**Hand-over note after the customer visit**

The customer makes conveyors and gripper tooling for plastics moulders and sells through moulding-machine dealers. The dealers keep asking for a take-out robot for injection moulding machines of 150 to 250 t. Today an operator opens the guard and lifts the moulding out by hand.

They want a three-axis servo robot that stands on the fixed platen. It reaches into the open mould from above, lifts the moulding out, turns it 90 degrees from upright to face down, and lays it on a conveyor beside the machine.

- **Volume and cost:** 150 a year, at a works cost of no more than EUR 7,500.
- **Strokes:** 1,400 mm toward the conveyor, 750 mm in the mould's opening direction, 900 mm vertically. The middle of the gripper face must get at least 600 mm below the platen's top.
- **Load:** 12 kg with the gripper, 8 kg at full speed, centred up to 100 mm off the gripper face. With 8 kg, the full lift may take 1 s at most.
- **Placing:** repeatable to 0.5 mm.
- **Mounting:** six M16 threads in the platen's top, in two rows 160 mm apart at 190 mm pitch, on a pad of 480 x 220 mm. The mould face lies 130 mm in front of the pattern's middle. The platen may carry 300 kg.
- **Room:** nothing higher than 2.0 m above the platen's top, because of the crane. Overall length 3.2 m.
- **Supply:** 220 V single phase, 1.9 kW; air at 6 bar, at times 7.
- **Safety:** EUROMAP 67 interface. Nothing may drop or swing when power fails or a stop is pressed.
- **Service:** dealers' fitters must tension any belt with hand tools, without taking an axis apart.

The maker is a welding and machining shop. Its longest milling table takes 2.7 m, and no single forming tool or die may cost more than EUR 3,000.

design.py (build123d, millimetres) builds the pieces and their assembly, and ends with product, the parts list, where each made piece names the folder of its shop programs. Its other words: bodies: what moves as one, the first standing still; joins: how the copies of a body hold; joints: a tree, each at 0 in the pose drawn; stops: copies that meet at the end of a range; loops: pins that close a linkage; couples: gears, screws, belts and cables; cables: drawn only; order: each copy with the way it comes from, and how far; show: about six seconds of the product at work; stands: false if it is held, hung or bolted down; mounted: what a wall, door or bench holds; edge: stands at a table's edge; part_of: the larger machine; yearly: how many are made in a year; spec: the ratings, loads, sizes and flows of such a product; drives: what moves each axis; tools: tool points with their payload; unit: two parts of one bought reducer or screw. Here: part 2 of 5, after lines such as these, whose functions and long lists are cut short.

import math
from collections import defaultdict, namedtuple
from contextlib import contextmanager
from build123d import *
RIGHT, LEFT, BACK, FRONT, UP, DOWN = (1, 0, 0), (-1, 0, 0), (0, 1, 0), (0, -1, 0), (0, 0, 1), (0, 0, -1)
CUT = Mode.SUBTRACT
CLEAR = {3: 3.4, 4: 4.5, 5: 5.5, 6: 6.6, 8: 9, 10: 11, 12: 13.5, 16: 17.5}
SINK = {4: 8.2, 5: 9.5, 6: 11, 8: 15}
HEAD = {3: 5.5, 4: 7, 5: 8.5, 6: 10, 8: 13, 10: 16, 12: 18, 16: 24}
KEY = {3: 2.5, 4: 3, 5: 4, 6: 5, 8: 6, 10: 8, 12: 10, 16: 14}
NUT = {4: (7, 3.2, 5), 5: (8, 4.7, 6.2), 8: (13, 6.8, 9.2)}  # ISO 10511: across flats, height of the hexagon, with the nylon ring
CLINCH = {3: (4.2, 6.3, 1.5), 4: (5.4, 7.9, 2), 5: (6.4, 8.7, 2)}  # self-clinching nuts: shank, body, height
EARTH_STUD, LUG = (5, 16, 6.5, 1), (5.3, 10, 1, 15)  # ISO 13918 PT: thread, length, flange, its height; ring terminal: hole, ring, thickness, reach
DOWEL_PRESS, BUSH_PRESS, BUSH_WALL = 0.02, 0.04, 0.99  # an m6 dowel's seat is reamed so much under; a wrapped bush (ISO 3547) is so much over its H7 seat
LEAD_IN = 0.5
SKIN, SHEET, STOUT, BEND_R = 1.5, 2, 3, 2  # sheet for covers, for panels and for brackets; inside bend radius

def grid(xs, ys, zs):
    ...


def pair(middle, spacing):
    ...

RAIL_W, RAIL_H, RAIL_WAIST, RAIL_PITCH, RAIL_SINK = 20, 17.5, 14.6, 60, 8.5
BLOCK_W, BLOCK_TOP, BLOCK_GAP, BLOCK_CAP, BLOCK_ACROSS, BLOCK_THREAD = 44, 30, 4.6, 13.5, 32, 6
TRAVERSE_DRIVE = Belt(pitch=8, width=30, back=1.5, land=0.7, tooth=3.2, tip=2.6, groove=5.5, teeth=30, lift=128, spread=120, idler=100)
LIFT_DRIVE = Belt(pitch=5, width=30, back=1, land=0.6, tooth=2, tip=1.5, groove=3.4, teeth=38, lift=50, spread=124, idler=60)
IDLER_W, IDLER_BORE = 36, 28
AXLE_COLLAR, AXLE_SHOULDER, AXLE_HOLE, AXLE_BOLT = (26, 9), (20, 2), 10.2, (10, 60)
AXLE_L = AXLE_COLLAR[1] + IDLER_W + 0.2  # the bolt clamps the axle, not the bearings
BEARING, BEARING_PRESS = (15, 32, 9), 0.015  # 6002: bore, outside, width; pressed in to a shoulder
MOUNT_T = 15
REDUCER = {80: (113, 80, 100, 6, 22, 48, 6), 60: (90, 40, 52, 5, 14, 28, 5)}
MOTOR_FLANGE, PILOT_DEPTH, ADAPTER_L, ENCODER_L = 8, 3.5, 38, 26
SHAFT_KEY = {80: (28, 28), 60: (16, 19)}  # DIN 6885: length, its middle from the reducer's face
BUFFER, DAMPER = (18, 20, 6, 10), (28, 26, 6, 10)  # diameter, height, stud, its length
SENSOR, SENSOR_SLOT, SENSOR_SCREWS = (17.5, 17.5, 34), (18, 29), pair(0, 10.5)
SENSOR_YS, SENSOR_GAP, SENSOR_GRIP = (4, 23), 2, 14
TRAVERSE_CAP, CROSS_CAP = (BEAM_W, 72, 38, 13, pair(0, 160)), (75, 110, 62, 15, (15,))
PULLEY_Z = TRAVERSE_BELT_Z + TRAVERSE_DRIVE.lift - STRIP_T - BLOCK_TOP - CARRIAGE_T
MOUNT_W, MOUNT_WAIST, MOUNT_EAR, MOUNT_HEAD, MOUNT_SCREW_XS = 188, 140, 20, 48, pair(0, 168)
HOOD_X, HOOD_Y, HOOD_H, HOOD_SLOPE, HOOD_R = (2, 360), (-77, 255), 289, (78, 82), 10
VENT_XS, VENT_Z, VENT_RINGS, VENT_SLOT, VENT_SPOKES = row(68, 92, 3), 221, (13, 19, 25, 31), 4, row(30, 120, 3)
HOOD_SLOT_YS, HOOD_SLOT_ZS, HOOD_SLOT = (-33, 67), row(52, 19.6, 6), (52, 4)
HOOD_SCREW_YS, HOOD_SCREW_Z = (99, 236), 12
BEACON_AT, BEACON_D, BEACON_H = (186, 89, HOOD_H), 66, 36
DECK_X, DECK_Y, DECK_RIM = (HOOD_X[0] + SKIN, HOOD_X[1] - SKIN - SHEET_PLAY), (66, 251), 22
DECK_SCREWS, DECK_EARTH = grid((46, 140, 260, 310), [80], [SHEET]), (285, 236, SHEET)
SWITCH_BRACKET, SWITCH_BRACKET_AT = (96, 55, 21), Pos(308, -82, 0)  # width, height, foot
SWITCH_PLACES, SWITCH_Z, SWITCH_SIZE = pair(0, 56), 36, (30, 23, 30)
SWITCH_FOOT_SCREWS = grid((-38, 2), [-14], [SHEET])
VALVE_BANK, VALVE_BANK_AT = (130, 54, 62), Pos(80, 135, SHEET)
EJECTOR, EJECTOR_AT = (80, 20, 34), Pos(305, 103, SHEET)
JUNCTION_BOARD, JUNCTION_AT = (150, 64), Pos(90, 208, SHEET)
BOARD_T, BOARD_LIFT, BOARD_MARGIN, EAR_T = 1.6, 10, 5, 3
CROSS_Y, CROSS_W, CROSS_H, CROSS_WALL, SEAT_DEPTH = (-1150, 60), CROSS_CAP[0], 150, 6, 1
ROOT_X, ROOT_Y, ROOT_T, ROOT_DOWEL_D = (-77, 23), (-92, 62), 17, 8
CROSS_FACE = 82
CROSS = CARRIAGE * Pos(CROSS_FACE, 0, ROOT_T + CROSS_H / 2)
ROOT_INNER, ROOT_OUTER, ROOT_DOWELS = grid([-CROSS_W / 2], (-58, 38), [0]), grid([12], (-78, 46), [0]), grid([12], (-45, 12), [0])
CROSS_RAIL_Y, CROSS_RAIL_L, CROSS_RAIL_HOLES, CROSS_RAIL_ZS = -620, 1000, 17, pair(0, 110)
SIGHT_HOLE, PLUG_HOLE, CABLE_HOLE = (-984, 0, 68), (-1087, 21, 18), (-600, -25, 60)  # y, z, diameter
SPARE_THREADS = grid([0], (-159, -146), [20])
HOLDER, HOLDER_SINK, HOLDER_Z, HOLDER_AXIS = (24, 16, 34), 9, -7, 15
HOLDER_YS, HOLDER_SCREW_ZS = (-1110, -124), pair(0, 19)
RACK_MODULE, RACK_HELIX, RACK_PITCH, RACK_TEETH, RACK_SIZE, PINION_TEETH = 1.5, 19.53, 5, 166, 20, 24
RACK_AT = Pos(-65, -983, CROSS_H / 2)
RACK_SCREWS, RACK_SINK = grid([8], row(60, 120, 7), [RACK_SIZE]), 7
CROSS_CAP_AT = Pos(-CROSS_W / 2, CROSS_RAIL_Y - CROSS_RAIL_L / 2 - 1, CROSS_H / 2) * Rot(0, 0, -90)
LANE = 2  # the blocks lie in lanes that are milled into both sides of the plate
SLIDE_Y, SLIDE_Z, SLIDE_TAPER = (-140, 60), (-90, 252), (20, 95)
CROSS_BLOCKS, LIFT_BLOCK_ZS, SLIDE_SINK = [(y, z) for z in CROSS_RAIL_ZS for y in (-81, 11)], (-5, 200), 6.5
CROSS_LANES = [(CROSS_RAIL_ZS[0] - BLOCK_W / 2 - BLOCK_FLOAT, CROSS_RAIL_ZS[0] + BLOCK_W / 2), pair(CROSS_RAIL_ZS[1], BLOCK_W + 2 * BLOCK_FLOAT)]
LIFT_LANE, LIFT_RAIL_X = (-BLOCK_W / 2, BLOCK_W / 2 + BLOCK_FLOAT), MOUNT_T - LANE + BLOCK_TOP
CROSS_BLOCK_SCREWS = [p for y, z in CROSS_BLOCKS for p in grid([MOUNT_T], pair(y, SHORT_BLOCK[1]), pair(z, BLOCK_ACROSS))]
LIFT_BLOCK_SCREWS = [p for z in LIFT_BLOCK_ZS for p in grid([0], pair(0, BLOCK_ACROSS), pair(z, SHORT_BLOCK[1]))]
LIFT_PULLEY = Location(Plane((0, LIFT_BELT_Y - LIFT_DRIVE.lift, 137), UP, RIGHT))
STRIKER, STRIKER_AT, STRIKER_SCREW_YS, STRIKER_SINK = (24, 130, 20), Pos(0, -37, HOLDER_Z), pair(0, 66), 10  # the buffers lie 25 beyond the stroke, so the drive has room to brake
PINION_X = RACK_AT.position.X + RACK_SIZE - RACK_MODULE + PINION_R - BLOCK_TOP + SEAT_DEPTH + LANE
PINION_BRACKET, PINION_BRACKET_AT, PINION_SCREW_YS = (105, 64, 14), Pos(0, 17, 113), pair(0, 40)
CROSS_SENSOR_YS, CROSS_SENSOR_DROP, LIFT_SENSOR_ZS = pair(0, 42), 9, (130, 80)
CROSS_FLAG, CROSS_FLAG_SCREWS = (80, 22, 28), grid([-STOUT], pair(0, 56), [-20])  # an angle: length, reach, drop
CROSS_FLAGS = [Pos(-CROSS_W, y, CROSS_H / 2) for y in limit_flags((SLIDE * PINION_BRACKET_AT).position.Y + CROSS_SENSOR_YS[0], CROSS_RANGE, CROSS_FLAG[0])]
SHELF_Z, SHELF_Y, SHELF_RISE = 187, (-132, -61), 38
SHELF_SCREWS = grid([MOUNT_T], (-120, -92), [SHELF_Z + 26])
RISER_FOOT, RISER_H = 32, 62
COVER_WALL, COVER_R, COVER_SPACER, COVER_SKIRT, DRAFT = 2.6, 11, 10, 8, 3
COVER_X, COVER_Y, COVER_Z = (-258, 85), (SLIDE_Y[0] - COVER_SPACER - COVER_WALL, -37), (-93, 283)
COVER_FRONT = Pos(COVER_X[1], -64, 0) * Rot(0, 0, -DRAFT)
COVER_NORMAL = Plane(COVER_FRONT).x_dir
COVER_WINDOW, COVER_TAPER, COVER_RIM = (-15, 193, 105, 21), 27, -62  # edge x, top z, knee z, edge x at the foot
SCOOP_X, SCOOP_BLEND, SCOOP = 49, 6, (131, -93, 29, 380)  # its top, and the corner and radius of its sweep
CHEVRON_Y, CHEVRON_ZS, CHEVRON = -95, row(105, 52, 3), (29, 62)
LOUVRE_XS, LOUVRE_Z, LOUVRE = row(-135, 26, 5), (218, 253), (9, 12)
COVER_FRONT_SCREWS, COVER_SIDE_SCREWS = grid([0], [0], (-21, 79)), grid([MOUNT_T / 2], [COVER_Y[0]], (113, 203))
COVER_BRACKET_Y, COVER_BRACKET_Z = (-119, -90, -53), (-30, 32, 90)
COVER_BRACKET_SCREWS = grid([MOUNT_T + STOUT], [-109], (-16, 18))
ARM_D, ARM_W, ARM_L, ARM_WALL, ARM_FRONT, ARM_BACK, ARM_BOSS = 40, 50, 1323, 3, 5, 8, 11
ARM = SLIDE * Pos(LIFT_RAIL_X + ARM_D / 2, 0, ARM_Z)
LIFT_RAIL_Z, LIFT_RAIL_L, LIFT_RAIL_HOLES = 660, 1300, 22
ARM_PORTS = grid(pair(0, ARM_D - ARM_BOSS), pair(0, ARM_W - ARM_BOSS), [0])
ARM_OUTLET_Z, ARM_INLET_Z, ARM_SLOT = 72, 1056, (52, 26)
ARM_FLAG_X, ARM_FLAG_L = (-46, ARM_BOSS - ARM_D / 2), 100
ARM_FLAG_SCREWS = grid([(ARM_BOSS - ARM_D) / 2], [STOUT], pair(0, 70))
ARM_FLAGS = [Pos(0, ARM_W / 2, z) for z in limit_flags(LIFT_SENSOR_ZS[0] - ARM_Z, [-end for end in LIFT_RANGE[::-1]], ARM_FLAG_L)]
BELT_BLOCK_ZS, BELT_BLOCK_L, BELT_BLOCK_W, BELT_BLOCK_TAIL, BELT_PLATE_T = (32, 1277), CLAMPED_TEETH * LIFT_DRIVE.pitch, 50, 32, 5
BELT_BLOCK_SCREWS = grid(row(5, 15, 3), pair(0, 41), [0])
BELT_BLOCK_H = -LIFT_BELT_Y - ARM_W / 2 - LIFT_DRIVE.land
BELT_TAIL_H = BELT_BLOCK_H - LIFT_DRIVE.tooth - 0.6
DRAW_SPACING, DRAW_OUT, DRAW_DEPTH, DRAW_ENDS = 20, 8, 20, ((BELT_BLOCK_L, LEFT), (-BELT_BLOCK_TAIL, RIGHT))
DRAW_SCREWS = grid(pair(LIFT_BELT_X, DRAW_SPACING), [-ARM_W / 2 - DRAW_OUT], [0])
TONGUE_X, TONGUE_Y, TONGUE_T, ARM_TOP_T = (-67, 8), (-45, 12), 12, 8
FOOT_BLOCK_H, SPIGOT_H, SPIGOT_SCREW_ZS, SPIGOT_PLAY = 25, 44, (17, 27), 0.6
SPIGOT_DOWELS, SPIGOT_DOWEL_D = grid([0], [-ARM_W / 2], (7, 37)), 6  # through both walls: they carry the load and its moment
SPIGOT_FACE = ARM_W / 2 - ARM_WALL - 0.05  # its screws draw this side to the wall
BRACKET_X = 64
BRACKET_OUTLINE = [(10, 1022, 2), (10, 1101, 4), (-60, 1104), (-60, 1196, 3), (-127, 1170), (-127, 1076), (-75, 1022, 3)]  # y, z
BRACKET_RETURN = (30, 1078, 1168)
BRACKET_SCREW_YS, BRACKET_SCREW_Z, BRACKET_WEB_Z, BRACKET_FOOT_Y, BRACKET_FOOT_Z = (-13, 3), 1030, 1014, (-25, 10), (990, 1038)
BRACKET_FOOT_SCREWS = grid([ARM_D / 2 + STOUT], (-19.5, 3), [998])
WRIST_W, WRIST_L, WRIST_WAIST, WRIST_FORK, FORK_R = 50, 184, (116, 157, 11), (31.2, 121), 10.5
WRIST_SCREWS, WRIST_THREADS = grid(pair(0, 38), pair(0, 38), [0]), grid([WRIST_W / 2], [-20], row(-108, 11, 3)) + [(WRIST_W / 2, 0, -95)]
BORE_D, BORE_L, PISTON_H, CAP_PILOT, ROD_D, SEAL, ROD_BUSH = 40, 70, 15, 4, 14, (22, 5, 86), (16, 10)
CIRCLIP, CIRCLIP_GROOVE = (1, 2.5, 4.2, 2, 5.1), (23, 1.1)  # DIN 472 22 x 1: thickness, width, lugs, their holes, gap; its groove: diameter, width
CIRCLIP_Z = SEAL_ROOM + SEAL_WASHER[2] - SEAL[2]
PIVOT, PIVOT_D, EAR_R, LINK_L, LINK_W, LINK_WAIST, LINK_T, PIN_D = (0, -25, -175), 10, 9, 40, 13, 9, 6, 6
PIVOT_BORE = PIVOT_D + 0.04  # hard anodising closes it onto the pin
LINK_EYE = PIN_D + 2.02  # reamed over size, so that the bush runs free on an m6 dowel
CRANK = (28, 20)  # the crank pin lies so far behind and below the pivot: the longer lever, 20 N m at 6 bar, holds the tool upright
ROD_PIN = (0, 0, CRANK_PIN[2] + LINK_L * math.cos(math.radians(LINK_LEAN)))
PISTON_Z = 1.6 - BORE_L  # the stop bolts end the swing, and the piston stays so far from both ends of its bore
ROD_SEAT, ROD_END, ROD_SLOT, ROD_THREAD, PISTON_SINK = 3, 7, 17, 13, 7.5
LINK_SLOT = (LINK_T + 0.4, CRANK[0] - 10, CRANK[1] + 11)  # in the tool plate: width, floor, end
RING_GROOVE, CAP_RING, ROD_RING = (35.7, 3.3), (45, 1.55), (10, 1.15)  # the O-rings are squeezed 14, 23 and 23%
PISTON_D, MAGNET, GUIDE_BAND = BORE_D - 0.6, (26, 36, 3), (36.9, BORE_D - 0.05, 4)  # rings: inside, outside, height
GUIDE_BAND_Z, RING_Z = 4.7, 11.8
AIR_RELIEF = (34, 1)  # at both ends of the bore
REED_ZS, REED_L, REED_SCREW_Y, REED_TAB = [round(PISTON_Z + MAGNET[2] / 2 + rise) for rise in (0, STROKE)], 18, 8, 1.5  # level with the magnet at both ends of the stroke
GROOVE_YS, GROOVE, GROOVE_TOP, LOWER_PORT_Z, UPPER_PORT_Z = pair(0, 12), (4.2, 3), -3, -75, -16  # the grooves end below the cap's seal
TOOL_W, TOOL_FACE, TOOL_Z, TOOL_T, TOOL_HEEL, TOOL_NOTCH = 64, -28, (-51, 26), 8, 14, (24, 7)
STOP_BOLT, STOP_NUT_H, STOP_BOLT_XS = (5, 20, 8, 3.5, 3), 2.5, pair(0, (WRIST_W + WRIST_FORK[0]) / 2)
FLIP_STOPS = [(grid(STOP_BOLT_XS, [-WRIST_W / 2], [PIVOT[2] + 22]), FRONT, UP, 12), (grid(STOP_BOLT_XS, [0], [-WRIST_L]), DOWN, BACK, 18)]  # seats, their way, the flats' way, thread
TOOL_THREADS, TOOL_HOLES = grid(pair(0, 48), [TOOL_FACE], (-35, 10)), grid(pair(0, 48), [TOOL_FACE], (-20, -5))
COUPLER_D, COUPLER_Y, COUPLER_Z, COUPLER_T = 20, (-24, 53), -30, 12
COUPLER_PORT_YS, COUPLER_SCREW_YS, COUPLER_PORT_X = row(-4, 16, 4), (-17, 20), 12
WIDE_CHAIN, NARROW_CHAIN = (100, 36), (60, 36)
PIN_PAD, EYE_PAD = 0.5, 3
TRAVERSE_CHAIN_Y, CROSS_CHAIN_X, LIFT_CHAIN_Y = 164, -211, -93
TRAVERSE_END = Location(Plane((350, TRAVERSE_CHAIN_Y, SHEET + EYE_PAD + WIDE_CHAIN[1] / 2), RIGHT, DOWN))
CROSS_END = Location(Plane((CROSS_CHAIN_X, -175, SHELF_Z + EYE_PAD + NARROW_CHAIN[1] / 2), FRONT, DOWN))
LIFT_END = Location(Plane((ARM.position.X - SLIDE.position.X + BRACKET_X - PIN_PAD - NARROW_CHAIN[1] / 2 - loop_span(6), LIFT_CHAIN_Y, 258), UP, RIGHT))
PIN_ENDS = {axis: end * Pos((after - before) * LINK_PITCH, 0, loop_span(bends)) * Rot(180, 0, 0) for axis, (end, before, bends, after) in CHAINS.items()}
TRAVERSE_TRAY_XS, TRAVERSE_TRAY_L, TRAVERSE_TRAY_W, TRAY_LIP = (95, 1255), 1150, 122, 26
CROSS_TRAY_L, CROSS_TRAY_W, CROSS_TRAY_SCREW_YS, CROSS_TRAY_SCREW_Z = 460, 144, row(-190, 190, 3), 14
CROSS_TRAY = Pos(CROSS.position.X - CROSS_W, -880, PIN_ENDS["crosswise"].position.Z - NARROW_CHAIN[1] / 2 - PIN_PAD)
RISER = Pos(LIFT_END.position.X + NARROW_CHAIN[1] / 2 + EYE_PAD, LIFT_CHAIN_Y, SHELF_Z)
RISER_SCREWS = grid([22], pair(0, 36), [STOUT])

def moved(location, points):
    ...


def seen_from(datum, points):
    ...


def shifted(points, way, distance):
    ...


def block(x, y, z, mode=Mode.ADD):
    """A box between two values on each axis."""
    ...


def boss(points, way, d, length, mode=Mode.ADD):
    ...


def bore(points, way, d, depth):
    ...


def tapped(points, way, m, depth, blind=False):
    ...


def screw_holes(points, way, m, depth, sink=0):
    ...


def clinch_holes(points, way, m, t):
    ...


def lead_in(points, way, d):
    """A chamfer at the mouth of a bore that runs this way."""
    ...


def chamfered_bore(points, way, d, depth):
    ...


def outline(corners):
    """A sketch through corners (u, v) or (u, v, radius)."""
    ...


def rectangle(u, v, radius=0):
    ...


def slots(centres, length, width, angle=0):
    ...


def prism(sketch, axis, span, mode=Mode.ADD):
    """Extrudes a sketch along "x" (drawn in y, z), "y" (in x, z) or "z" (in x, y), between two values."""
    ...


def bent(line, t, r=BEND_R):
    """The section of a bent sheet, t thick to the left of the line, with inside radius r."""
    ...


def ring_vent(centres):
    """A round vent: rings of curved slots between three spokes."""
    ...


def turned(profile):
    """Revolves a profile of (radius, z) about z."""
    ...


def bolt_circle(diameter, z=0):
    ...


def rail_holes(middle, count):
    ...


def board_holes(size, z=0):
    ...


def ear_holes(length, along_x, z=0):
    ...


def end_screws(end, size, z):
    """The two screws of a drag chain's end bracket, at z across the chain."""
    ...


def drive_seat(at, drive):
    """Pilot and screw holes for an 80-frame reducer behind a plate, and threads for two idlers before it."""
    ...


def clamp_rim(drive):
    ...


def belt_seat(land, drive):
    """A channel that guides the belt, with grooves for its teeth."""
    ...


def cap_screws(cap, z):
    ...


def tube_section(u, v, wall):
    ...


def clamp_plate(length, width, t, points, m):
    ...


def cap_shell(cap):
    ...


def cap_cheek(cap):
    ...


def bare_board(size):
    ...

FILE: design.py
def make_drive_mount():
    sole, ear, half = -PULLEY_Z, MOUNT_EAR - PULLEY_Z, MOUNT_W / 2
    side = [(half, sole), (half, ear), (MOUNT_WAIST / 2, ear, 8), (MOUNT_HEAD, MOUNT_HEAD, 8)]
    with BuildPart() as mount:
        prism(outline(side + [(-x, *rest) for x, *rest in side[::-1]]), "z", (0, MOUNT_T))
        drive_seat(Location(), TRAVERSE_DRIVE)
        screw_holes(grid(MOUNT_SCREW_XS, [ear], [MOUNT_T / 2]), FRONT, 8, MOUNT_EAR)
    return mount.part


def make_idler(drive):
    race, inside, outside, width = (BEARING[1] - BEARING_PRESS) / 2, IDLER_BORE / 2, drive.idler / 2, BEARING[2]
    half = [(inside, width), (race, width), (race, LEAD_IN), (race + LEAD_IN, 0), (outside - 1, 0), (outside, 1)]
    with BuildPart() as idler:
        turned(half + [(r, IDLER_W - z) for r, z in half[::-1]])
    return idler.part


def make_idler_axle():
    collar, shoulder, journal, hole = AXLE_COLLAR[0] / 2, AXLE_SHOULDER[0] / 2, BEARING[0] / 2 - 0.005, AXLE_HOLE / 2
    step, seat = AXLE_COLLAR[1] - AXLE_SHOULDER[1], AXLE_COLLAR[1]
    with BuildPart() as axle:
        turned([(hole, 0), (collar, 0), (collar, step), (shoulder, step), (shoulder, seat), (journal, seat), (journal, AXLE_L - LEAD_IN), (journal - LEAD_IN, AXLE_L), (hole, AXLE_L)])
    return axle.part


def hood_screws(x):
    return grid([x], HOOD_SCREW_YS, [HOOD_SCREW_Z])


CHAIN_GATE = pair(TRAVERSE_CHAIN_Y, WIDE_CHAIN[0] + 8)
DECK_NUTS = {3: moved(JUNCTION_AT, board_holes(JUNCTION_BOARD)), 5: [DECK_EARTH],
             4: moved(VALVE_BANK_AT, ear_holes(VALVE_BANK[0], True)) + moved(EJECTOR_AT, ear_holes(EJECTOR[0], True))}


def make_deck():
    left, right = DECK_X
    with BuildPart() as deck:
        prism(bent([(left, DECK_RIM), (left, 0), (right, 0), (right, DECK_RIM)], SHEET), "y", DECK_Y)
        block((right - 6, right), CHAIN_GATE, (0, DECK_RIM), CUT)
        screw_holes(DECK_SCREWS, DOWN, 5, SHEET)
        clinch_holes(hood_screws(left), RIGHT, 4, SHEET)
        clinch_holes(hood_screws(right), LEFT, 4, SHEET)
        screw_holes(end_screws(TRAVERSE_END, WIDE_CHAIN, WIDE_CHAIN[1] / 2 + EYE_PAD), DOWN, 5, SHEET)
        for m, points in DECK_NUTS.items():
            clinch_holes(points, DOWN, m, SHEET)
    return deck.part


def make_hood():
    (left, right), (run, drop) = HOOD_X, HOOD_SLOPE
    with BuildPart() as hood:
        prism(bent([(right, 0), (right, HOOD_H - drop), (right - run, HOOD_H), (left, HOOD_H), (left, 0)], SKIN, HOOD_R), "y", HOOD_Y)
        prism(slots([(y, z) for y in HOOD_SLOT_YS for z in HOOD_SLOT_ZS], *HOOD_SLOT), "x", (right - SKIN, right), CUT)
        prism(rectangle(CHAIN_GATE, (-10, TRAVERSE_END.position.Z + WIDE_CHAIN[1] / 2 + 3), 3), "x", (right - SKIN, right), CUT)
        screw_holes(hood_screws(left), RIGHT, 4, right - left)
        bore([BEACON_AT], DOWN, 20.5, SKIN)
    return hood.part


def hood_end_corners():
    left, right, top = HOOD_X[0] + SKIN, HOOD_X[1] - SKIN, HOOD_H - SKIN
    slope = math.atan2(HOOD_SLOPE[1], HOOD_SLOPE[0])
    knee = HOOD_H - HOOD_SLOPE[1] - SKIN * math.tan((math.pi / 2 - slope) / 2)
    return [(right, 0), (right, knee, HOOD_R), (HOOD_X[1] - HOOD_SLOPE[0] - SKIN * math.tan(slope / 2), top, HOOD_R), (left, top, HOOD_R)]


def make_hood_front():
    beam, root, left = (CROSS_FACE + 4, ROOT_T + CROSS_H + 3), (CROSS_FACE + ROOT_X[1] + 3, ROOT_T + 14), HOOD_X[0] + SKIN
    with BuildPart() as front:
        prism(outline([*hood_end_corners(), (left, beam[1]), (*beam, 4), (beam[0], root[1], 2), (*root, 4), (root[0], 0)]), "y", (0, SKIN))
        prism(ring_vent([(x, VENT_Z) for x in VENT_XS]), "y", (0, SKIN), CUT)
        prism(slots([(SWITCH_BRACKET_AT.position.X + SWITCH_PLACES[1], 0)], 2 * SWITCH_Z + 16, 16, 90), "y", (0, SKIN), CUT)  # for the vacuum switch's tube and lead
    return front.part


def make_hood_back():
    with BuildPart() as back:
        prism(outline([*hood_end_corners(), (HOOD_X[0] + SKIN, 0)]), "y", (-SKIN, 0))
    return back.part


def switch_screws(x):
    return grid(pair(x, 22), [0], [SWITCH_Z - 10])


def make_switch_bracket():
    width, height, foot = SWITCH_BRACKET
    with BuildPart() as bracket:
        prism(bent([(-foot, 0), (0, 0), (0, height)], SHEET), "x", pair(0, width))
        screw_holes(SWITCH_FOOT_SCREWS, DOWN, 4, SHEET)
        prism(slots([(x, height) for x in SWITCH_PLACES], 2 * (height - SWITCH_Z) + 14, 14, 90), "y", (-SHEET, 0), CUT)
        prism(slots([(x, 16) for x in SWITCH_PLACES], 26, 11), "y", (-SHEET, 0), CUT)
        screw_holes([p for x in SWITCH_PLACES for p in switch_screws(x)], FRONT, 3, SHEET)
    return bracket.part


def make_junction_board():
    return bare_board(JUNCTION_BOARD)


# ---------------------------------------------------------------- crosswise beam

CROSS_RAIL_SCREWS = grid([-SEAT_DEPTH], rail_holes(CROSS_RAIL_Y, CROSS_RAIL_HOLES), CROSS_RAIL_ZS)
HOLDERS = [Pos(0, y, HOLDER_Z) for y in HOLDER_YS]
CROSS_TRAY_SCREWS = moved(CROSS_TRAY, grid([0], CROSS_TRAY_SCREW_YS, [CROSS_TRAY_SCREW_Z]))


def make_crosswise_beam():
    top, shoulder = CROSS_H / 2, CROSS_RAIL_ZS[1] - RAIL_W / 2
    with BuildPart() as beam:
        prism(tube_section((-CROSS_W, 0), (-top, top), CROSS_WALL), "y", CROSS_Y)
        for side in (1, -1):  # rail seats, each with a shoulder
            block((-SEAT_DEPTH, 0), CROSS_Y, (side * shoulder, side * top), CUT)
        tapped(CROSS_RAIL_SCREWS, LEFT, 5, CROSS_WALL - SEAT_DEPTH)
        tapped([p for at in HOLDERS for p in moved(at, grid([0], [0], HOLDER_SCREW_ZS))], LEFT, 5, CROSS_WALL)
        bore([(0, *SIGHT_HOLE[:2])], LEFT, SIGHT_HOLE[2], CROSS_W)
        bore([(0, *PLUG_HOLE[:2])], LEFT, PLUG_HOLE[2], CROSS_WALL)
        bore([(-CROSS_W, *CABLE_HOLE[:2])], RIGHT, CABLE_HOLE[2], CROSS_WALL)
        tapped(seen_from(CROSS, CROSS_TRAY_SCREWS), RIGHT, 5, CROSS_WALL)
        tapped(moved(RACK_AT, shifted(RACK_SCREWS, DOWN, RACK_SIZE)), DOWN, 6, CROSS_WALL)
        tapped(SPARE_THREADS, LEFT, 4, CROSS_WALL)
        tapped([p for at in CROSS_FLAGS for p in moved(at, shifted(CROSS_FLAG_SCREWS, RIGHT, STOUT))], RIGHT, 4, CROSS_WALL)
        tapped(moved(CROSS_CAP_AT, cap_screws(CROSS_CAP, 0)), DOWN, 4, CROSS_WALL)
        tapped(moved(CROSS_CAP_AT, cap_screws(CROSS_CAP, -CROSS_H)), UP, 4, CROSS_WALL)
        bore(shifted(ROOT_INNER, UP, top), DOWN, 18, CROSS_WALL)  # the root screws and their key go in here
        screw_holes(shifted(ROOT_INNER, DOWN, top), UP, 10, CROSS_WALL)
    return beam.part


def make_beam_root():
    with BuildPart() as root:
        prism(rectangle(ROOT_X, ROOT_Y, 4), "z", (0, ROOT_T))
        screw_holes(ROOT_INNER + ROOT_OUTER, UP, 10, ROOT_T)
        bore(ROOT_DOWELS, UP, ROOT_DOWEL_D, ROOT_T)
    return root.part


def make_buffer_holder():
    depth, length, height = HOLDER
    with BuildPart() as holder:
        block((0, depth), pair(0, length), pair(0, height))
        chamfer(holder.faces().sort_by(Axis.X)[-1].edges().filter_by(Axis.Y), 2)
        screw_holes(grid([depth], [0], HOLDER_SCREW_ZS), LEFT, 5, depth, HOLDER_SINK)
        tapped([(HOLDER_AXIS, -length / 2, 0)], BACK, BUFFER[2], length)
    return holder.part


def make_crosswise_flag():
    length, reach, drop = CROSS_FLAG
    with BuildPart() as flag:
        prism(bent([(0, -drop), (0, 0), (-reach, 0)], STOUT, STOUT), "y", pair(0, length))
        screw_holes(CROSS_FLAG_SCREWS, RIGHT, 4, STOUT)
    return flag.part


def make_crosswise_tray():
    with BuildPart() as tray:
        prism(bent([(-CROSS_TRAY_W, TRAY_LIP), (-CROSS_TRAY_W, -SHEET), (0, -SHEET), (0, TRAY_LIP)], SHEET), "y", pair(0, CROSS_TRAY_L))
        screw_holes(seen_from(CROSS_TRAY, CROSS_TRAY_SCREWS), LEFT, 5, SHEET)
        screw_holes(seen_from(CROSS_TRAY, end_screws(PIN_ENDS["crosswise"], NARROW_CHAIN, -NARROW_CHAIN[1] / 2 - PIN_PAD)), DOWN, 5, SHEET)
        bore(grid([-CROSS_TRAY_W], CROSS_TRAY_SCREW_YS, [CROSS_TRAY_SCREW_Z]), RIGHT, 9.5, SHEET)  # for the key
    return tray.part


def make_crosswise_cap():
    return cap_shell(CROSS_CAP)


def make_crosswise_cap_cheek():
    return cap_cheek(CROSS_CAP)


# ---------------------------------------------------------------- arm carriage

PINION_BRACKET_SCREWS = moved(PINION_BRACKET_AT, grid([MOUNT_T], PINION_SCREW_YS, [-PINION_BRACKET[2] / 2]))
LIFT_SENSOR_Y = ARM_W / 2 + STOUT + SENSOR_GAP
LIFT_SENSOR_SCREWS = grid([MOUNT_T], [LIFT_SENSOR_Y + sum(SENSOR_SLOT) / 2], [z + d for z in LIFT_SENSOR_ZS for d in SENSOR_SCREWS])
DAMPER_SEATS = list(zip(grid([(MOUNT_T - LANE) / 2], [0], SLIDE_Z), (DOWN, UP)))  # met 19 above and 10 below the stroke


def slide_outline():
    (left, right), (low, high) = SLIDE_Y, SLIDE_Z
    return outline([(right, low, 5), (right, high, 5), (left, high, 5), (left, SLIDE_TAPER[1]), (left + SLIDE_TAPER[0], low, 5)])


def make_slide_plate():
    with BuildPart() as plate:
        prism(slide_outline(), "x", (0, MOUNT_T))
        for span in CROSS_LANES:
            block((0, LANE), SLIDE_Y, span, CUT)
        block((MOUNT_T - LANE, MOUNT_T), LIFT_LANE, SLIDE_Z, CUT)
        screw_holes(CROSS_BLOCK_SCREWS, LEFT, 5, MOUNT_T, SLIDE_SINK)
        screw_holes(LIFT_BLOCK_SCREWS, RIGHT, 5, MOUNT_T, SLIDE_SINK)
        drive_seat(LIFT_PULLEY, LIFT_DRIVE)
        screw_holes(PINION_BRACKET_SCREWS, LEFT, 6, MOUNT_T, 6.5)
        screw_holes(SHELF_SCREWS, LEFT, 5, MOUNT_T)
        tapped(moved(STRIKER_AT, grid([0], STRIKER_SCREW_YS, [0])), RIGHT, 6, MOUNT_T)
        tapped(shifted(COVER_BRACKET_SCREWS, LEFT, STOUT), LEFT, 5, MOUNT_T)
        tapped(LIFT_SENSOR_SCREWS, LEFT, 3, 9, blind=True)
        tapped([(x, SLIDE_Y[0], z) for x, _, z in COVER_SIDE_SCREWS], BACK, 4, 10, blind=True)
        for point, way in DAMPER_SEATS:
            tapped([point], -Vector(way), DAMPER[2], 12, blind=True)
    return plate.part


def make_striker():
    depth, length, height = STRIKER
    with BuildPart() as striker:
        block((-depth, 0), pair(0, length), pair(0, height))
        screw_holes(grid([-depth], STRIKER_SCREW_YS, [0]), RIGHT, 6, depth, STRIKER_SINK)
    return striker.part


CROSS_SENSOR_SCREWS = grid([-PINION_BRACKET[0]], [y + d for y in CROSS_SENSOR_YS for d in SENSOR_SCREWS], [-CROSS_SENSOR_DROP])


def make_pinion_bracket():
    (length, width, t), (_, pilot, circle, thread, *_) = PINION_BRACKET, REDUCER[60]
    with BuildPart() as bracket:
        prism(outline([(0, -width / 2), (0, width / 2), (-length, width / 2, 2), (-length, -width / 2, 2)]), "z", (-t, 0))
        chamfered_bore([(PINION_X, 0, 0)], DOWN, pilot, PILOT_DEPTH)
        bore([(PINION_X, 0, 0)], DOWN, 30, t)
        screw_holes(shifted(bolt_circle(circle, -t), RIGHT, PINION_X), UP, thread, t, 5.5)
        tapped(grid([0], PINION_SCREW_YS, [-t / 2]), LEFT, 6, 13, blind=True)
        tapped(CROSS_SENSOR_SCREWS, RIGHT, 3, 8, blind=True)
    return bracket.part


SHELF_NUTS = end_screws(CROSS_END, NARROW_CHAIN, NARROW_CHAIN[1] / 2 + EYE_PAD) + moved(RISER, shifted(RISER_SCREWS, DOWN, STOUT))
RISER_NUTS = seen_from(RISER, end_screws(LIFT_END, NARROW_CHAIN, NARROW_CHAIN[1] / 2 + EYE_PAD))


def make_chain_shelf():
    tongue = pair(CROSS_CHAIN_X, NARROW_CHAIN[0])
    with BuildPart() as shelf:
        prism(bent([(tongue[0], SHELF_Z - STOUT), (0, SHELF_Z - STOUT), (0, SHELF_Z + SHELF_RISE)], STOUT, STOUT), "y", SHELF_Y)
        block(tongue, (CROSS_END.position.Y + 20, SHELF_Y[0]), (SHELF_Z - STOUT, SHELF_Z))
        clinch_holes(shifted(SHELF_SCREWS, LEFT, MOUNT_T), LEFT, 5, STOUT)
        clinch_holes(SHELF_NUTS, DOWN, 5, STOUT)
    return shelf.part


def make_chain_riser():
    with BuildPart() as riser:
        prism(bent([(0, RISER_H), (0, 0), (RISER_FOOT, 0)], STOUT, STOUT), "y", pair(0, NARROW_CHAIN[0]))
        screw_holes(RISER_SCREWS, DOWN, 5, STOUT)
        clinch_holes(RISER_NUTS, RIGHT, 5, STOUT)
    return riser.part


def make_cover_bracket():
    (toe, web, tip), (low, high, top) = COVER_BRACKET_Y, COVER_BRACKET_Z
    with BuildPart() as bracket:
        prism(bent([(cover_front(tip, COVER_WALL + STOUT), tip), (cover_front(web + STOUT, COVER_WALL + STOUT), web + STOUT), (MOUNT_T, web + STOUT), (MOUNT_T, toe)], STOUT, STOUT), "z", (low, high))
        prism(bent([(cover_front(y, COVER_WALL + STOUT), y) for y in (tip, web + 14)], STOUT), "z", (high, top))
        screw_holes(COVER_BRACKET_SCREWS, LEFT, 5, STOUT)
        clinch_holes(moved(COVER_FRONT, shifted(COVER_FRONT_SCREWS, LEFT, COVER_WALL)), -COVER_NORMAL, 4, STOUT)
    return bracket.part


def cover_front(y, inset=0):
    """The x of the cover's drafted front, or of a face so far behind it."""
    return COVER_X[1] + (y - COVER_FRONT.position.Y) * math.tan(math.radians(DRAFT)) - inset / math.cos(math.radians(DRAFT))


def cover_body(inset):
    """The cover as it is formed, before trimming; with an inset, the forming tool."""
    (side, rim), (low, high), knee, (scoop_top, scoop_y, scoop_z, scoop_r) = COVER_Y, COVER_Z, COVER_WINDOW[2], SCOOP
    base, foot, lean = rim + 2 * COVER_SKIRT, low - COVER_SKIRT, math.tan(math.radians(DRAFT))
    toe = (base, foot - (base - side) * lean)
    hood = outline([(side, scoop_top, 2 * COVER_R), (side, high, COVER_R + 1), (base, high + (base - side) * lean), toe, (scoop_y, foot - (scoop_y - side) * lean, COVER_R + 1), (scoop_y, scoop_z, scoop_r)])
    cheek = outline([(side, scoop_top + COVER_R, 6), (scoop_y, scoop_top + 3 * COVER_R), (base, scoop_top), toe, (side + COVER_TAPER, foot - COVER_TAPER * lean, COVER_R + 1), (side, knee, 60)])
    with BuildPart() as body:
        for profile, back, step, radius in ((hood, COVER_X[0], 0, COVER_R), (cheek, COVER_X[0], COVER_X[1] - SCOOP_X, SCOOP_BLEND)):
            with BuildPart():
                prism(offset(profile, -inset, mode=Mode.PRIVATE) if inset else profile, "x", (back - 20, COVER_X[1] + 20))
                prism(outline([(cover_front(y, inset + step), y) for y in (side - 1, base)] + [(back + COVER_X[1] - cover_front(y, inset), y) for y in (base, side - 1)]), "z", (2 * foot, 2 * high), Mode.INTERSECT)
                ends = [face for face in faces() if abs(face.normal_at().X) > 0.9]
                fillet([edge for face in ends for edge in face.edges() if edge.center().Y < base - inset - 1], radius - inset)
    return body.part


def chevrons():
    reach, rise = CHEVRON
    with BuildSketch() as sketch:
        for z in CHEVRON_ZS:
            add(outline([(CHEVRON_Y, z - 1, 1), (CHEVRON_Y + 5.5, z + 11, 1), (CHEVRON_Y - 5.5, z + 11, 1)]))
            for s in (1, -1):
                add(outline([(CHEVRON_Y + s * u, z + v, 0.8) for u, v in ((1.5, 13), (6, 13), (reach, rise), (reach - 1.8, rise + 1))]))
    return sketch.sketch


def cover_cuts():
    """What is routed out of the side (drawn in x, z) and out of the top (in x, y)."""
    (back, front), low, (edge, sill, knee, heel), rim = COVER_X, COVER_Z[0], COVER_WINDOW, COVER_Y[1]
    left, right = pair(CROSS_CHAIN_X, NARROW_CHAIN[0] + 4)
    gate, near, far = CROSS_END.position.Z + NARROW_CHAIN[1] / 2 + 2, *pair(LIFT_END.position.X, NARROW_CHAIN[1] + 10)
    window = outline([(back - 20, sill), (left, sill), (left, gate, 4), (right, gate, 4), (right, sill), (edge, sill, 4), (edge, knee), (heel, low - 10), (back - 20, low - 10)])
    louvres = [outline([(x + u, z, 2.5) for u, z in ((0, LOUVRE_Z[0]), (LOUVRE[0], LOUVRE_Z[0]), (sum(LOUVRE), LOUVRE_Z[1]), (LOUVRE[1], LOUVRE_Z[1]))]) for x in LOUVRE_XS]
    notch, tongue = LIFT_CHAIN_Y - NARROW_CHAIN[0] / 2 - 4, TONGUE_Y[0] - 3
    top = outline([(back - 20, COVER_RIM), (near, COVER_RIM), (near, notch, 4), (far, notch, 4), (far, COVER_RIM), (front - COVER_R, COVER_RIM, 4), (front - COVER_R, tongue),
                   (front + 20, tongue), (front + 20, rim + 20), (back - 20, rim + 20)])
    return window, louvres, top


def make_carriage_cover():
    (back, front), (side, rim), (low, high), (window, louvres, top) = COVER_X, COVER_Y, COVER_Z, cover_cuts()
    with BuildPart() as cover:
        add(cover_body(0))
        add(cover_body(COVER_WALL), mode=CUT)
        block((back - 20, front + 20), (side - 1, rim), (low, 2 * high), Mode.INTERSECT)
        for opening in (window, *louvres):
            prism(opening, "y", (side - 1, rim), CUT)
        prism(top, "z", (high - COVER_R - 1, 2 * high), CUT)
        block((back - 20, 0), (COVER_RIM, rim), (low, high), CUT)  # the upright motor passes here
        prism(chevrons(), "x", (front - COVER_R, front + 1), CUT)
        screw_holes(COVER_SIDE_SCREWS, BACK, 4, COVER_WALL)
        screw_holes(moved(COVER_FRONT, COVER_FRONT_SCREWS), -COVER_NORMAL, 4, COVER_WALL)
    return cover.part


# ---------------------------------------------------------------- arm

def arm_outside():
    return rectangle(pair(0, ARM_D), pair(0, ARM_W), 2)


def arm_hollow():
    back, front, neck = ARM_BACK - ARM_D / 2, ARM_D / 2 - ARM_FRONT, ARM_D / 2 - ARM_BOSS
    inner, outer = ARM_W / 2 - ARM_BOSS, ARM_W / 2 - ARM_WALL
    half = [(front, inner, 1), (neck, inner, 1), (neck, outer, 1), (-neck, outer, 1), (-neck, inner, 1), (back, inner, 1)]
    return outline(half + [(x, -y, r) for x, y, r in half[::-1]])


LIFT_RAIL_SCREWS = grid([-ARM_D / 2], [0], rail_holes(LIFT_RAIL_Z, LIFT_RAIL_HOLES))


def make_arm():
    with BuildPart() as arm:
        prism(arm_outside(), "z", (0, ARM_L))
        prism(arm_hollow(), "z", (0, ARM_L), CUT)
        tapped(LIFT_RAIL_SCREWS, RIGHT, 5, ARM_BACK)
        tapped(shifted(ARM_PORTS, UP, ARM_L), DOWN, 5, 14, blind=True)
        screw_holes(grid([0], [ARM_W / 2], SPIGOT_SCREW_ZS), FRONT, 5, ARM_WALL)
        bore(SPIGOT_DOWELS, BACK, SPIGOT_DOWEL_D, ARM_W)
        tapped([p for at in ARM_FLAGS for p in moved(at, shifted(ARM_FLAG_SCREWS, FRONT, STOUT))], FRONT, 4, 6.5, blind=True)
        prism(slots([(0, ARM_OUTLET_Z), (0, ARM_INLET_Z)], *ARM_SLOT, 90), "x", (ARM_D / 2 - ARM_FRONT, ARM_D / 2), CUT)
        outer, inner = shifted(BRACKET_FOOT_SCREWS, LEFT, STOUT)
        tapped([outer], LEFT, 4, 7, blind=True)
        tapped([inner], LEFT, 4, ARM_FRONT)
    return arm.part


def make_arm_flag():
    with BuildPart() as flag:
        prism(rectangle(ARM_FLAG_X, pair(0, ARM_FLAG_L), 2), "y", (0, STOUT))
        screw_holes(ARM_FLAG_SCREWS, FRONT, 4, STOUT)
    return flag.part


def make_arm_top_plate():
    with BuildPart() as plate:
        prism(outline([(ARM_D / 2, ARM_W / 2, 2), (-ARM_D / 2, ARM_W / 2), (TONGUE_X[0], TONGUE_Y[1], 4), (TONGUE_X[0], -TONGUE_Y[1], 4), (-40, TONGUE_Y[0], 4), (TONGUE_X[1], TONGUE_Y[0], 4), (ARM_D / 2, -ARM_W / 2, 2)]), "z", (0, ARM_TOP_T))
        screw_holes(ARM_PORTS + DRAW_SCREWS, UP, 5, ARM_TOP_T)
    return plate.part

def make_belt_block():
    top = BELT_BLOCK_H + clamp_rim(LIFT_DRIVE)
    with BuildPart() as piece:
        block((0, BELT_BLOCK_L), pair(0, BELT_BLOCK_W), (0, top))
        block((-BELT_BLOCK_TAIL, 0), pair(0, BELT_BLOCK_W), (0, BELT_TAIL_H))
        belt_seat(BELT_BLOCK_H, LIFT_DRIVE)
        tapped(shifted(BELT_BLOCK_SCREWS, UP, top), DOWN, 4, 13, blind=True)
        for x, way in DRAW_ENDS:
            tapped(grid([x], pair(0, DRAW_SPACING), [DRAW_OUT]), way, 5, DRAW_DEPTH, blind=True)
    return piece.part


def make_belt_plate():
    return clamp_plate(BELT_BLOCK_L, BELT_BLOCK_W, BELT_PLATE_T, BELT_BLOCK_SCREWS, 4)


def make_foot_block():
    half = WRIST_W / 2
    with BuildPart() as piece:
        prism(rectangle((-half, half), (-half, half), 2), "z", (-FOOT_BLOCK_H, 0))
        prism(outline([(TONGUE_X[0], TONGUE_Y[1], 4), (TONGUE_X[0], -TONGUE_Y[1], 4), (-40, TONGUE_Y[0], 4), (TONGUE_X[1], TONGUE_Y[0], 4), (half, -half, 2), (half, half, 2), (-half, half, 2), (-half - 8, TONGUE_Y[1], 20)]), "z", (-TONGUE_T, 0))
        prism(rectangle(pair(0, ARM_D - 2 * ARM_BOSS - SPIGOT_PLAY), (SPIGOT_PLAY + ARM_WALL - ARM_W / 2, SPIGOT_FACE), 3), "z", (0, SPIGOT_H))
        boss([(0, 0, -FOOT_BLOCK_H)], DOWN, BORE_D - 0.05, CAP_PILOT)
        chamfer(piece.faces().sort_by(Axis.Z)[0].edges() + piece.faces().sort_by(Axis.Z)[-1].edges(), LEAD_IN)
        screw_holes(WRIST_SCREWS, DOWN, 5, FOOT_BLOCK_H, 5.5)
        screw_holes(DRAW_SCREWS, DOWN, 5, TONGUE_T)
        tapped(grid([0], [SPIGOT_FACE], SPIGOT_SCREW_ZS), FRONT, 5, 11, blind=True)
        bore(SPIGOT_DOWELS, BACK, SPIGOT_DOWEL_D - DOWEL_PRESS, ARM_W)
        bore([(0, 0, -FOOT_BLOCK_H - CAP_PILOT)], UP, *AIR_RELIEF)
        bore([(0, 0, -FOOT_BLOCK_H - CAP_PILOT)], UP, 4.2, FOOT_BLOCK_H + CAP_PILOT + UPPER_PORT_Z + 3)  # air to the piston's top
        tapped([(0, half, UPPER_PORT_Z)], FRONT, 5, 6)
        bore([(0, half, UPPER_PORT_Z)], FRONT, 4.2, half + 6)
    return piece.part


LIFT_END_SCREWS = seen_from(ARM, end_screws(PIN_ENDS["vertical"], NARROW_CHAIN, -NARROW_CHAIN[1] / 2 - PIN_PAD))


def make_chain_bracket():
    face, (depth, low, high), left = (BRACKET_X, BRACKET_X + SHEET), BRACKET_RETURN, BRACKET_OUTLINE[4][0]
    with BuildPart() as bracket:
        prism(outline(BRACKET_OUTLINE), "x", face)
        block(face, (left, left + 3), (low - 10, high + 10), CUT)
        prism(bent([(face[1] - depth, left - 1), (face[1], left - 1), (face[1], left + 10)], SHEET), "z", (low, high))
        prism(outline([(-115, 1166), (-66, 1164), (-66, 1186)]), "x", face, CUT)
        for z in (1158, 1141):  # chevrons
            prism(outline([(LIFT_CHAIN_Y, z), (LIFT_CHAIN_Y - 22, z - 25), (LIFT_CHAIN_Y - 20, z - 27), (LIFT_CHAIN_Y, z - 7), (LIFT_CHAIN_Y + 20, z - 27), (LIFT_CHAIN_Y + 22, z - 25)]), "x", face, CUT)
        for centre, length in (((-88, 1057), 72), ((-62, 1060), 72), ((-34, 1062), 72), ((-17, 1077), 28)):
            prism(slots([centre], length, 2.5, -45), "x", face, CUT)
        prism(slots([(-80, 1063.5), (-64, 1047.5)], 14, 2.5, 45), "x", face, CUT)  # necks keep the piece between these rungs in
        prism(slots([point[1:] for point in LIFT_END_SCREWS], 16, CLEAR[5]), "x", face, CUT)
        bore([(BRACKET_X, 4, 1094)], RIGHT, 4.5, SHEET)
        screw_holes(grid([BRACKET_X], BRACKET_SCREW_YS, [BRACKET_SCREW_Z]), RIGHT, 4, SHEET)
    return bracket.part


def make_bracket_foot():
    near, far = ARM_D / 2 + STOUT, BRACKET_X
    with BuildPart() as foot:
        prism(bent([(near, BRACKET_FOOT_Z[0]), (near, BRACKET_WEB_Z), (far, BRACKET_WEB_Z), (far, BRACKET_FOOT_Z[1])], STOUT, STOUT), "y", BRACKET_FOOT_Y)
        screw_holes(BRACKET_FOOT_SCREWS, LEFT, 4, STOUT)
        clinch_holes(grid([far], BRACKET_SCREW_YS, [BRACKET_SCREW_Z]), LEFT, 4, STOUT)
    return foot.part


# ---------------------------------------------------------------- wrist

def make_wrist_body():
    half, (shoulder, neck, slim), nose = WRIST_W / 2, WRIST_WAIST, PIVOT[1] - EAR_R
    with BuildPart() as body:
        prism(outline([(-half, 0), (half, 0), (half, -shoulder), (slim, -neck, 20), (slim, -WRIST_L, 3), (nose, -WRIST_L, EAR_R), (nose, PIVOT[2] + 4, 8), (-half, PIVOT[2] + 13, 11)]), "x", (-half, half))
        prism(rectangle(pair(0, WRIST_FORK[0]), (-WRIST_L - 20, -WRIST_FORK[1]), FORK_R), "y", (nose, half), CUT)
        bore([(0, 0, 0)], DOWN, BORE_D, BORE_L)
        bore([(0, 0, 0)], DOWN, *CAP_RING)
        bore([(0, 0, -BORE_L)], DOWN, *AIR_RELIEF)
        bore([(0, 0, 0)], DOWN, SEAL[0], SEAL[2])
        bore([(0, 0, CIRCLIP_Z)], UP, *CIRCLIP_GROOVE)
        bore([(0, 0, 0)], DOWN, ROD_BUSH[0], SEAL[2] + ROD_BUSH[1])
        bore([(0, 0, 0)], DOWN, ROD_BUSH[0] - 0.3, WRIST_FORK[1] + 5)
        for d, depth in ((BORE_D, CAP_RING[1]), (SEAL[0], BORE_L + AIR_RELIEF[1]), (ROD_BUSH[0], SEAL[2])):
            lead_in([(0, 0, -depth)], DOWN, d)
        tapped(WRIST_SCREWS, DOWN, 5, 12, blind=True)
        chamfered_bore(shifted([PIVOT], RIGHT, half), LEFT, PIVOT_BORE, WRIST_W)
        tapped([(0, half, LOWER_PORT_Z)], FRONT, 5, 6)
        bore([(0, half, LOWER_PORT_Z)], FRONT, 4.2, half)
        for y in GROOVE_YS:  # for the reed switches
            prism(slots([(y, -WRIST_L)], 2 * (WRIST_L + GROOVE_TOP), GROOVE[0], 90), "x", (half - GROOVE[1], half), CUT)
        for seats, way, _, depth in FLIP_STOPS:
            tapped(seats, -Vector(way), STOP_BOLT[0], depth, blind=True)
        tapped(WRIST_THREADS, LEFT, 3, 5.5, blind=True)
        tapped([(half, y + math.copysign(REED_SCREW_Y, y), z) for y, z in zip(GROOVE_YS, REED_ZS)], LEFT, 3, 5.5, blind=True)
        tapped(grid([half], COUPLER_SCREW_YS, [COUPLER_Z]), LEFT, 4, 7, blind=True)
    return body.part


def make_piston():
    rim, step = PISTON_D / 2, MAGNET[0] / 2 - 0.05
    grooves = [(GUIDE_BAND[0] / 2, pair(GUIDE_BAND_Z + GUIDE_BAND[2] / 2, GUIDE_BAND[2] + 0.1)), (RING_GROOVE[0] / 2, pair(RING_Z, RING_GROOVE[1]))]
    with BuildPart() as piston:
        turned([(0, 0), (step, 0), (step, MAGNET[2]), (rim - 0.3, MAGNET[2]), (rim, MAGNET[2] + 0.3),
                *[corner for root, (low, high) in grooves for corner in ((rim, low), (root, low), (root, high), (rim, high))], (rim, PISTON_H - 0.3), (rim - 0.3, PISTON_H), (0, PISTON_H)])
        bore([(0, 0, 0)], UP, ROD_D, ROD_SEAT)
        bore([(0, 0, ROD_SEAT)], UP, *ROD_RING)
        screw_holes([(0, 0, PISTON_H)], DOWN, 6, PISTON_H, PISTON_SINK)
    return piston.part


ROD_TOP = PISTON_Z + ROD_SEAT - ROD_PIN[2]


def make_piston_rod():
    r = ROD_D / 2 - 0.03  # f7 once it is chromed
    with BuildPart() as rod:
        turned([(0, -ROD_END), (r - 1, -ROD_END), (r, 1 - ROD_END), (r, ROD_TOP - 0.5), (r - 0.5, ROD_TOP), (0, ROD_TOP)])
        tapped([(0, 0, ROD_TOP)], DOWN, 6, ROD_THREAD, blind=True)
        prism(slots([(0, -ROD_END)], 2 * ROD_SLOT, LINK_SLOT[0], 90), "y", (-ROD_D, ROD_D), CUT)
        bore([(-ROD_D, 0, 0)], RIGHT, PIN_D - DOWEL_PRESS, 2 * ROD_D)
    return rod.part


def make_wrist_link():
    with BuildSketch() as shape:
        add(rectangle(pair(0, LINK_WAIST), (0, LINK_L)))
        with Locations((0, 0), (0, LINK_L)):
            Circle(LINK_W / 2)
        fillet([corner for corner in shape.vertices() if abs(abs(corner.X) - LINK_WAIST / 2) < 0.01], 4)
    with BuildPart() as link:
        prism(shape.sketch, "x", pair(0, LINK_T))
        bore(grid([-LINK_T / 2], [0], (0, LINK_L)), RIGHT, LINK_EYE, LINK_T)
    return link.part


LUG_W = WRIST_FORK[0] - 0.2


def make_tool_plate():
    (low, high), back = TOOL_Z, TOOL_FACE + TOOL_T
    with BuildPart() as plate:
        prism(outline([(TOOL_FACE, low), (TOOL_HEEL, low), (TOOL_HEEL, low + TOOL_T), (back, low + TOOL_T, 5.5), (back, high), (TOOL_FACE, high)]), "x", pair(0, TOOL_W))
        prism(outline([(back - 1, high), (back, high), (back, 10, 8.5), (6, 10, 8), (CRANK[0] + 12, -CRANK[1], 7), (TOOL_HEEL, low + TOOL_T + 3, 9), (TOOL_HEEL, low), (back - 1, low)]), "x", pair(0, LUG_W))
        for side in (1, -1):
            chamfered_bore([(side * LUG_W / 2, 0, 0)], (-side, 0, 0), PIVOT_D + 2, LUG_W)
        chamfered_bore([(LUG_W / 2, CRANK[0], -CRANK[1])], LEFT, PIN_D - DOWEL_PRESS, LUG_W)
        bore([(-LUG_W / 2, -4, -29)], RIGHT, 18, LUG_W)
        prism(slots([(0, 0)], 2 * LINK_SLOT[2], LINK_SLOT[0], 90), "y", (LINK_SLOT[1], CRANK[0] + 12), CUT)
        block(pair(0, TOOL_NOTCH[0]), (TOOL_FACE, back), (high - TOOL_NOTCH[1], high), CUT)
        tapped(TOOL_THREADS, BACK, 6, TOOL_T)
        screw_holes(TOOL_HOLES, BACK, 6, TOOL_T)
    return plate.part


PIVOT_CLIP = (8, 16, 1)  # DIN 6799 8: groove, outside, thickness
CENTRE_HOLE = (2.55, 2.2)  # 60 degrees


def make_pivot_pin():
    r, half, groove = PIVOT_D / 2 - 0.01, WRIST_W / 2, PIVOT_CLIP[0] / 2
    near, far = -half - 0.1, -half - 0.15 - PIVOT_CLIP[2]
    with BuildPart() as pin:
        turned([(0, far - 2.5 + CENTRE_HOLE[1]), (CENTRE_HOLE[0] / 2, far - 2.5), (r - 0.6, far - 2.5), (r, far - 1.9), (r, far), (groove, far), (groove, near), (r, near), (r, half), (7, half), (7, half + 1.5), (6.5, half + 2), (0, half + 2)])
    return pin.part


def make_coupler_block():
    with BuildPart() as piece:
        block((0, COUPLER_D), COUPLER_Y, pair(0, COUPLER_T))
        tapped(grid([COUPLER_PORT_X], COUPLER_PORT_YS, [COUPLER_T / 2]), DOWN, 5, COUPLER_T)
        screw_holes(grid([0], COUPLER_SCREW_YS, [0]), RIGHT, 4, COUPLER_D)
    return piece.part


# ---------------------------------------------------------------- bought: fasteners, bearings and seals

def hexagon(across_flats):
    with BuildSketch() as sketch:
        RegularPolygon(across_flats / 2, 6, major_radius=False)
    return sketch.sketch


def shank(m, length):
    tip = min(0.6, 0.12 * m)
    return [(0, -length), (m / 2 - tip, -length), (m / 2, tip - length), (m / 2, 0)]


def make_screw(m, length):
    rim, edge = HEAD[m] / 2, m / 10
    with BuildPart() as screw:
        turned(shank(m, length) + [(rim, 0), (rim, m - edge), (rim - edge, m), (0, m)])
        prism(hexagon(KEY[m]), "z", (0.45 * m, m), CUT)
    return screw.part


def hexagon_head(across_flats, height):
    flat, edge = across_flats / 2, height / 7
    with BuildPart() as head:
        turned([(0, 0), (flat, 0), (1.16 * flat, edge), (1.16 * flat, height - edge), (flat, height), (0, height)])
        prism(hexagon(across_flats), "z", (0, height), Mode.INTERSECT)
    return head.part


def make_bolt(m, length, across_flats, height):
    with BuildPart() as bolt:
        turned(shank(m, length) + [(0, 0)])
        add(hexagon_head(across_flats, height))
    return bolt.part


def make_nut(m, across_flats, height):
    with BuildPart() as nut:
        add(hexagon_head(across_flats, height))
        bore([(0, 0, 0)], UP, m, height)
    return nut.part


def make_nylon_nut(m):
    across_flats, height, overall = NUT[m]
    with BuildPart() as nut:
        add(make_nut(m, across_flats, height))
        turned([(m / 2, height), (0.47 * across_flats, height), (0.4 * across_flats, overall), (m / 2, overall)])
    return nut.part


def make_set_screw(m, length):
    with BuildPart() as screw:
        turned(shank(m, length) + [(0, 0)])
        prism(hexagon(m / 2), "z", (-m / 2, 0), CUT)
    return screw.part


def make_ring(inside, outside, length):
    with BuildPart() as ring:
        turned([(inside / 2, 0), (outside / 2, 0), (outside / 2, length), (inside / 2, length)])
    return ring.part


def make_bush(d, length):
    return make_ring(d + 2 + BUSH_PRESS - 2 * BUSH_WALL, d + 2 + BUSH_PRESS, length)


def make_pin(d, length, edge):
    with BuildPart() as pin:
        boss([(0, 0, 0)], UP, d, length)
        chamfer(pin.edges().filter_by(GeomType.CIRCLE), edge)
    return pin.part


def make_clinch_nut(m):
    neck, body, height = CLINCH[m]
    with BuildPart() as nut:
        turned([(m / 2, -0.9), (neck / 2, -0.9), (neck / 2, 0), (body / 2, 0), (body / 2, height), (m / 2, height)])
    return nut.part


def make_earth_stud():
    m, length, flange, height = EARTH_STUD
    with BuildPart() as stud:
        turned([(0, 0), (flange / 2, 0), (flange / 2, height), (m / 2, height), (m / 2, length - 0.5), (m / 2 - 0.5, length), (0, length)])
    return stud.part


def make_earth_lug():
    hole, ring, t, reach = LUG
    with BuildPart() as lug:
        add(make_ring(hole, ring, t))
        block((ring / 2 - 1, reach), pair(0, 4), (0, t))
        boss([(reach, 0, 3)], LEFT, 5, 8)
    return lug.part


def make_standoff():
    with BuildPart() as standoff:
        prism(hexagon(5.5), "z", (0, BOARD_LIFT))
        boss([(0, 0, 0)], DOWN, 3, 6)
        tapped([(0, 0, BOARD_LIFT)], DOWN, 3, 6)
    return standoff.part


def make_clip():
    groove, outside, t = PIVOT_CLIP
    with BuildPart() as clip:
        add(make_ring(groove, outside, t))
        block((0, outside), pair(0, 0.82 * groove), (0, t), CUT)
    return clip.part


def make_key(frame, less=0):
    size, length = REDUCER[frame][6], SHAFT_KEY[frame][0]
    with BuildPart() as key:
        prism(slots([(0, 0)], length, size - less, 90), "x", (0, size))
    return key.part


def make_o_ring(inside, cord):
    with BuildPart() as ring:
        Torus((inside + cord) / 2, cord / 2)
    return ring.part


def make_rod_seal():
    inside, outside, height = ROD_D / 2, SEAL[0] / 2, SEAL[1]
    with BuildPart() as seal:
        turned([(inside + 0.2, 0), (outside + 0.2, 0), (outside + 0.2, height - 1), (outside - 1, height), ((inside + outside) / 2, height / 2), (inside + 1, height), (inside - 0.3, height - 1)])
    return seal.part


def make_circlip():
    (thick, width, lug, hole, gap), rim = CIRCLIP, CIRCLIP_GROOVE[0] / 2
    reach = rim - lug + hole
    turn = math.degrees(math.asin((gap / 2 + hole) / reach))
    with BuildPart() as circlip:
        with BuildSketch():
            Circle(rim)
            with Locations((width / 5, 0)):  # the ring thins toward its lugs
                Circle(rim - 4 * width / 5, mode=CUT)
            with PolarLocations(rim, 2, -turn, 2 * turn, endpoint=True):
                Rectangle(2 * lug, 2 * hole + gap / 2)
            Circle(rim, mode=Mode.INTERSECT)
            Rectangle(rim, gap, align=(Align.MIN, Align.CENTER), mode=CUT)
            with PolarLocations(reach, 2, -turn, 2 * turn, endpoint=True):
                Circle(hole / 2, mode=CUT)
        extrude(amount=thick)
    return circlip.part


def make_buffer():
    d, height, m, length = BUFFER
    with BuildPart() as buffer:
        turned(shank(m, length) + [(d / 2, 0), (d / 2, height / 2), (d / 3, height / 2), (d / 3, height, 1), (0, height)])
    return buffer.part


def make_damper():
    d, height, m, length = DAMPER
    with BuildPart() as damper:
        turned(shank(m, length) + [(d / 3, 0), (d / 2 + 1, height / 2, 16), (d / 3, height), (d / 5, height), (d / 5, m), (0, m)])
    return damper.part


def make_stop_bolt():
    m, length, across_flats, head, cap = STOP_BOLT
    with BuildPart() as bolt:
        add(make_bolt(m, length, across_flats, head))
        turned([(0, head), (across_flats / 2 - 0.1, head), (across_flats / 2 - 0.1, head + cap, 0.5), (0, head + cap)])
    return bolt.part


def make_hole_plug():
    r = PLUG_HOLE[2] / 2 + 0.25  # squeezed in its hole
    with BuildPart() as plug:
        turned([(0, 0), (r - 1.5, 0), (r - 1.5, -CROSS_WALL), (r, -CROSS_WALL), (r, 0), (r + 2, 0), (r + 2, 2, 1), (0, 2)])
    return plug.part


# ---------------------------------------------------------------- bought: guides and drives

def rail_section(play=0):
    side, waist = RAIL_W / 2 + play, RAIL_WAIST / 2 + play
    half = [(side, -play), (side, 7.9), (waist, 10.1), (waist, 11.9), (side, 14), (side, RAIL_H - 0.9 + play), (side - 0.9, RAIL_H + play)]
    return outline(half + [(-y, z) for y, z in half[::-1]])


def make_rail(length, holes):
    with BuildPart() as rail:
        prism(rail_section(), "x", pair(0, length))
        with Locations(*grid(rail_holes(0, holes), [0], [RAIL_H])):
            CounterBoreHole(3, SINK[5] / 2, RAIL_SINK, RAIL_H)
    return rail.part


def block_threads(size):
    return grid(pair(0, size[1]), pair(0, BLOCK_ACROSS), [BLOCK_TOP])


def make_ball_block(size):
    with BuildPart() as piece:
        block(pair(0, size[0]), pair(0, BLOCK_W), (BLOCK_GAP, BLOCK_TOP))
        chamfer(piece.faces().sort_by(Axis.Z)[-1].edges().filter_by(Axis.X), 0.6)
        prism(rail_section(0.05), "x", pair(0, size[0]), CUT)
        tapped(block_threads(size), DOWN, 5, BLOCK_THREAD)
    return piece.part


def make_block_caps(size):
    """The two end caps, and the bottom seals between them."""
    span = pair(0, size[0] + 2 * BLOCK_CAP)
    with BuildPart() as caps:
        prism(rectangle(pair(0, BLOCK_W - 1.4), (BLOCK_GAP - 1, BLOCK_TOP - 1.3), 0.8), "x", span)
        block(pair(0, size[0]), pair(0, BLOCK_W), (BLOCK_GAP, BLOCK_TOP), CUT)
        prism(rail_section(0.15), "x", span, CUT)
        boss([(span[1], 0, 24)], RIGHT, 6, 5)  # grease nipple
    return caps.part
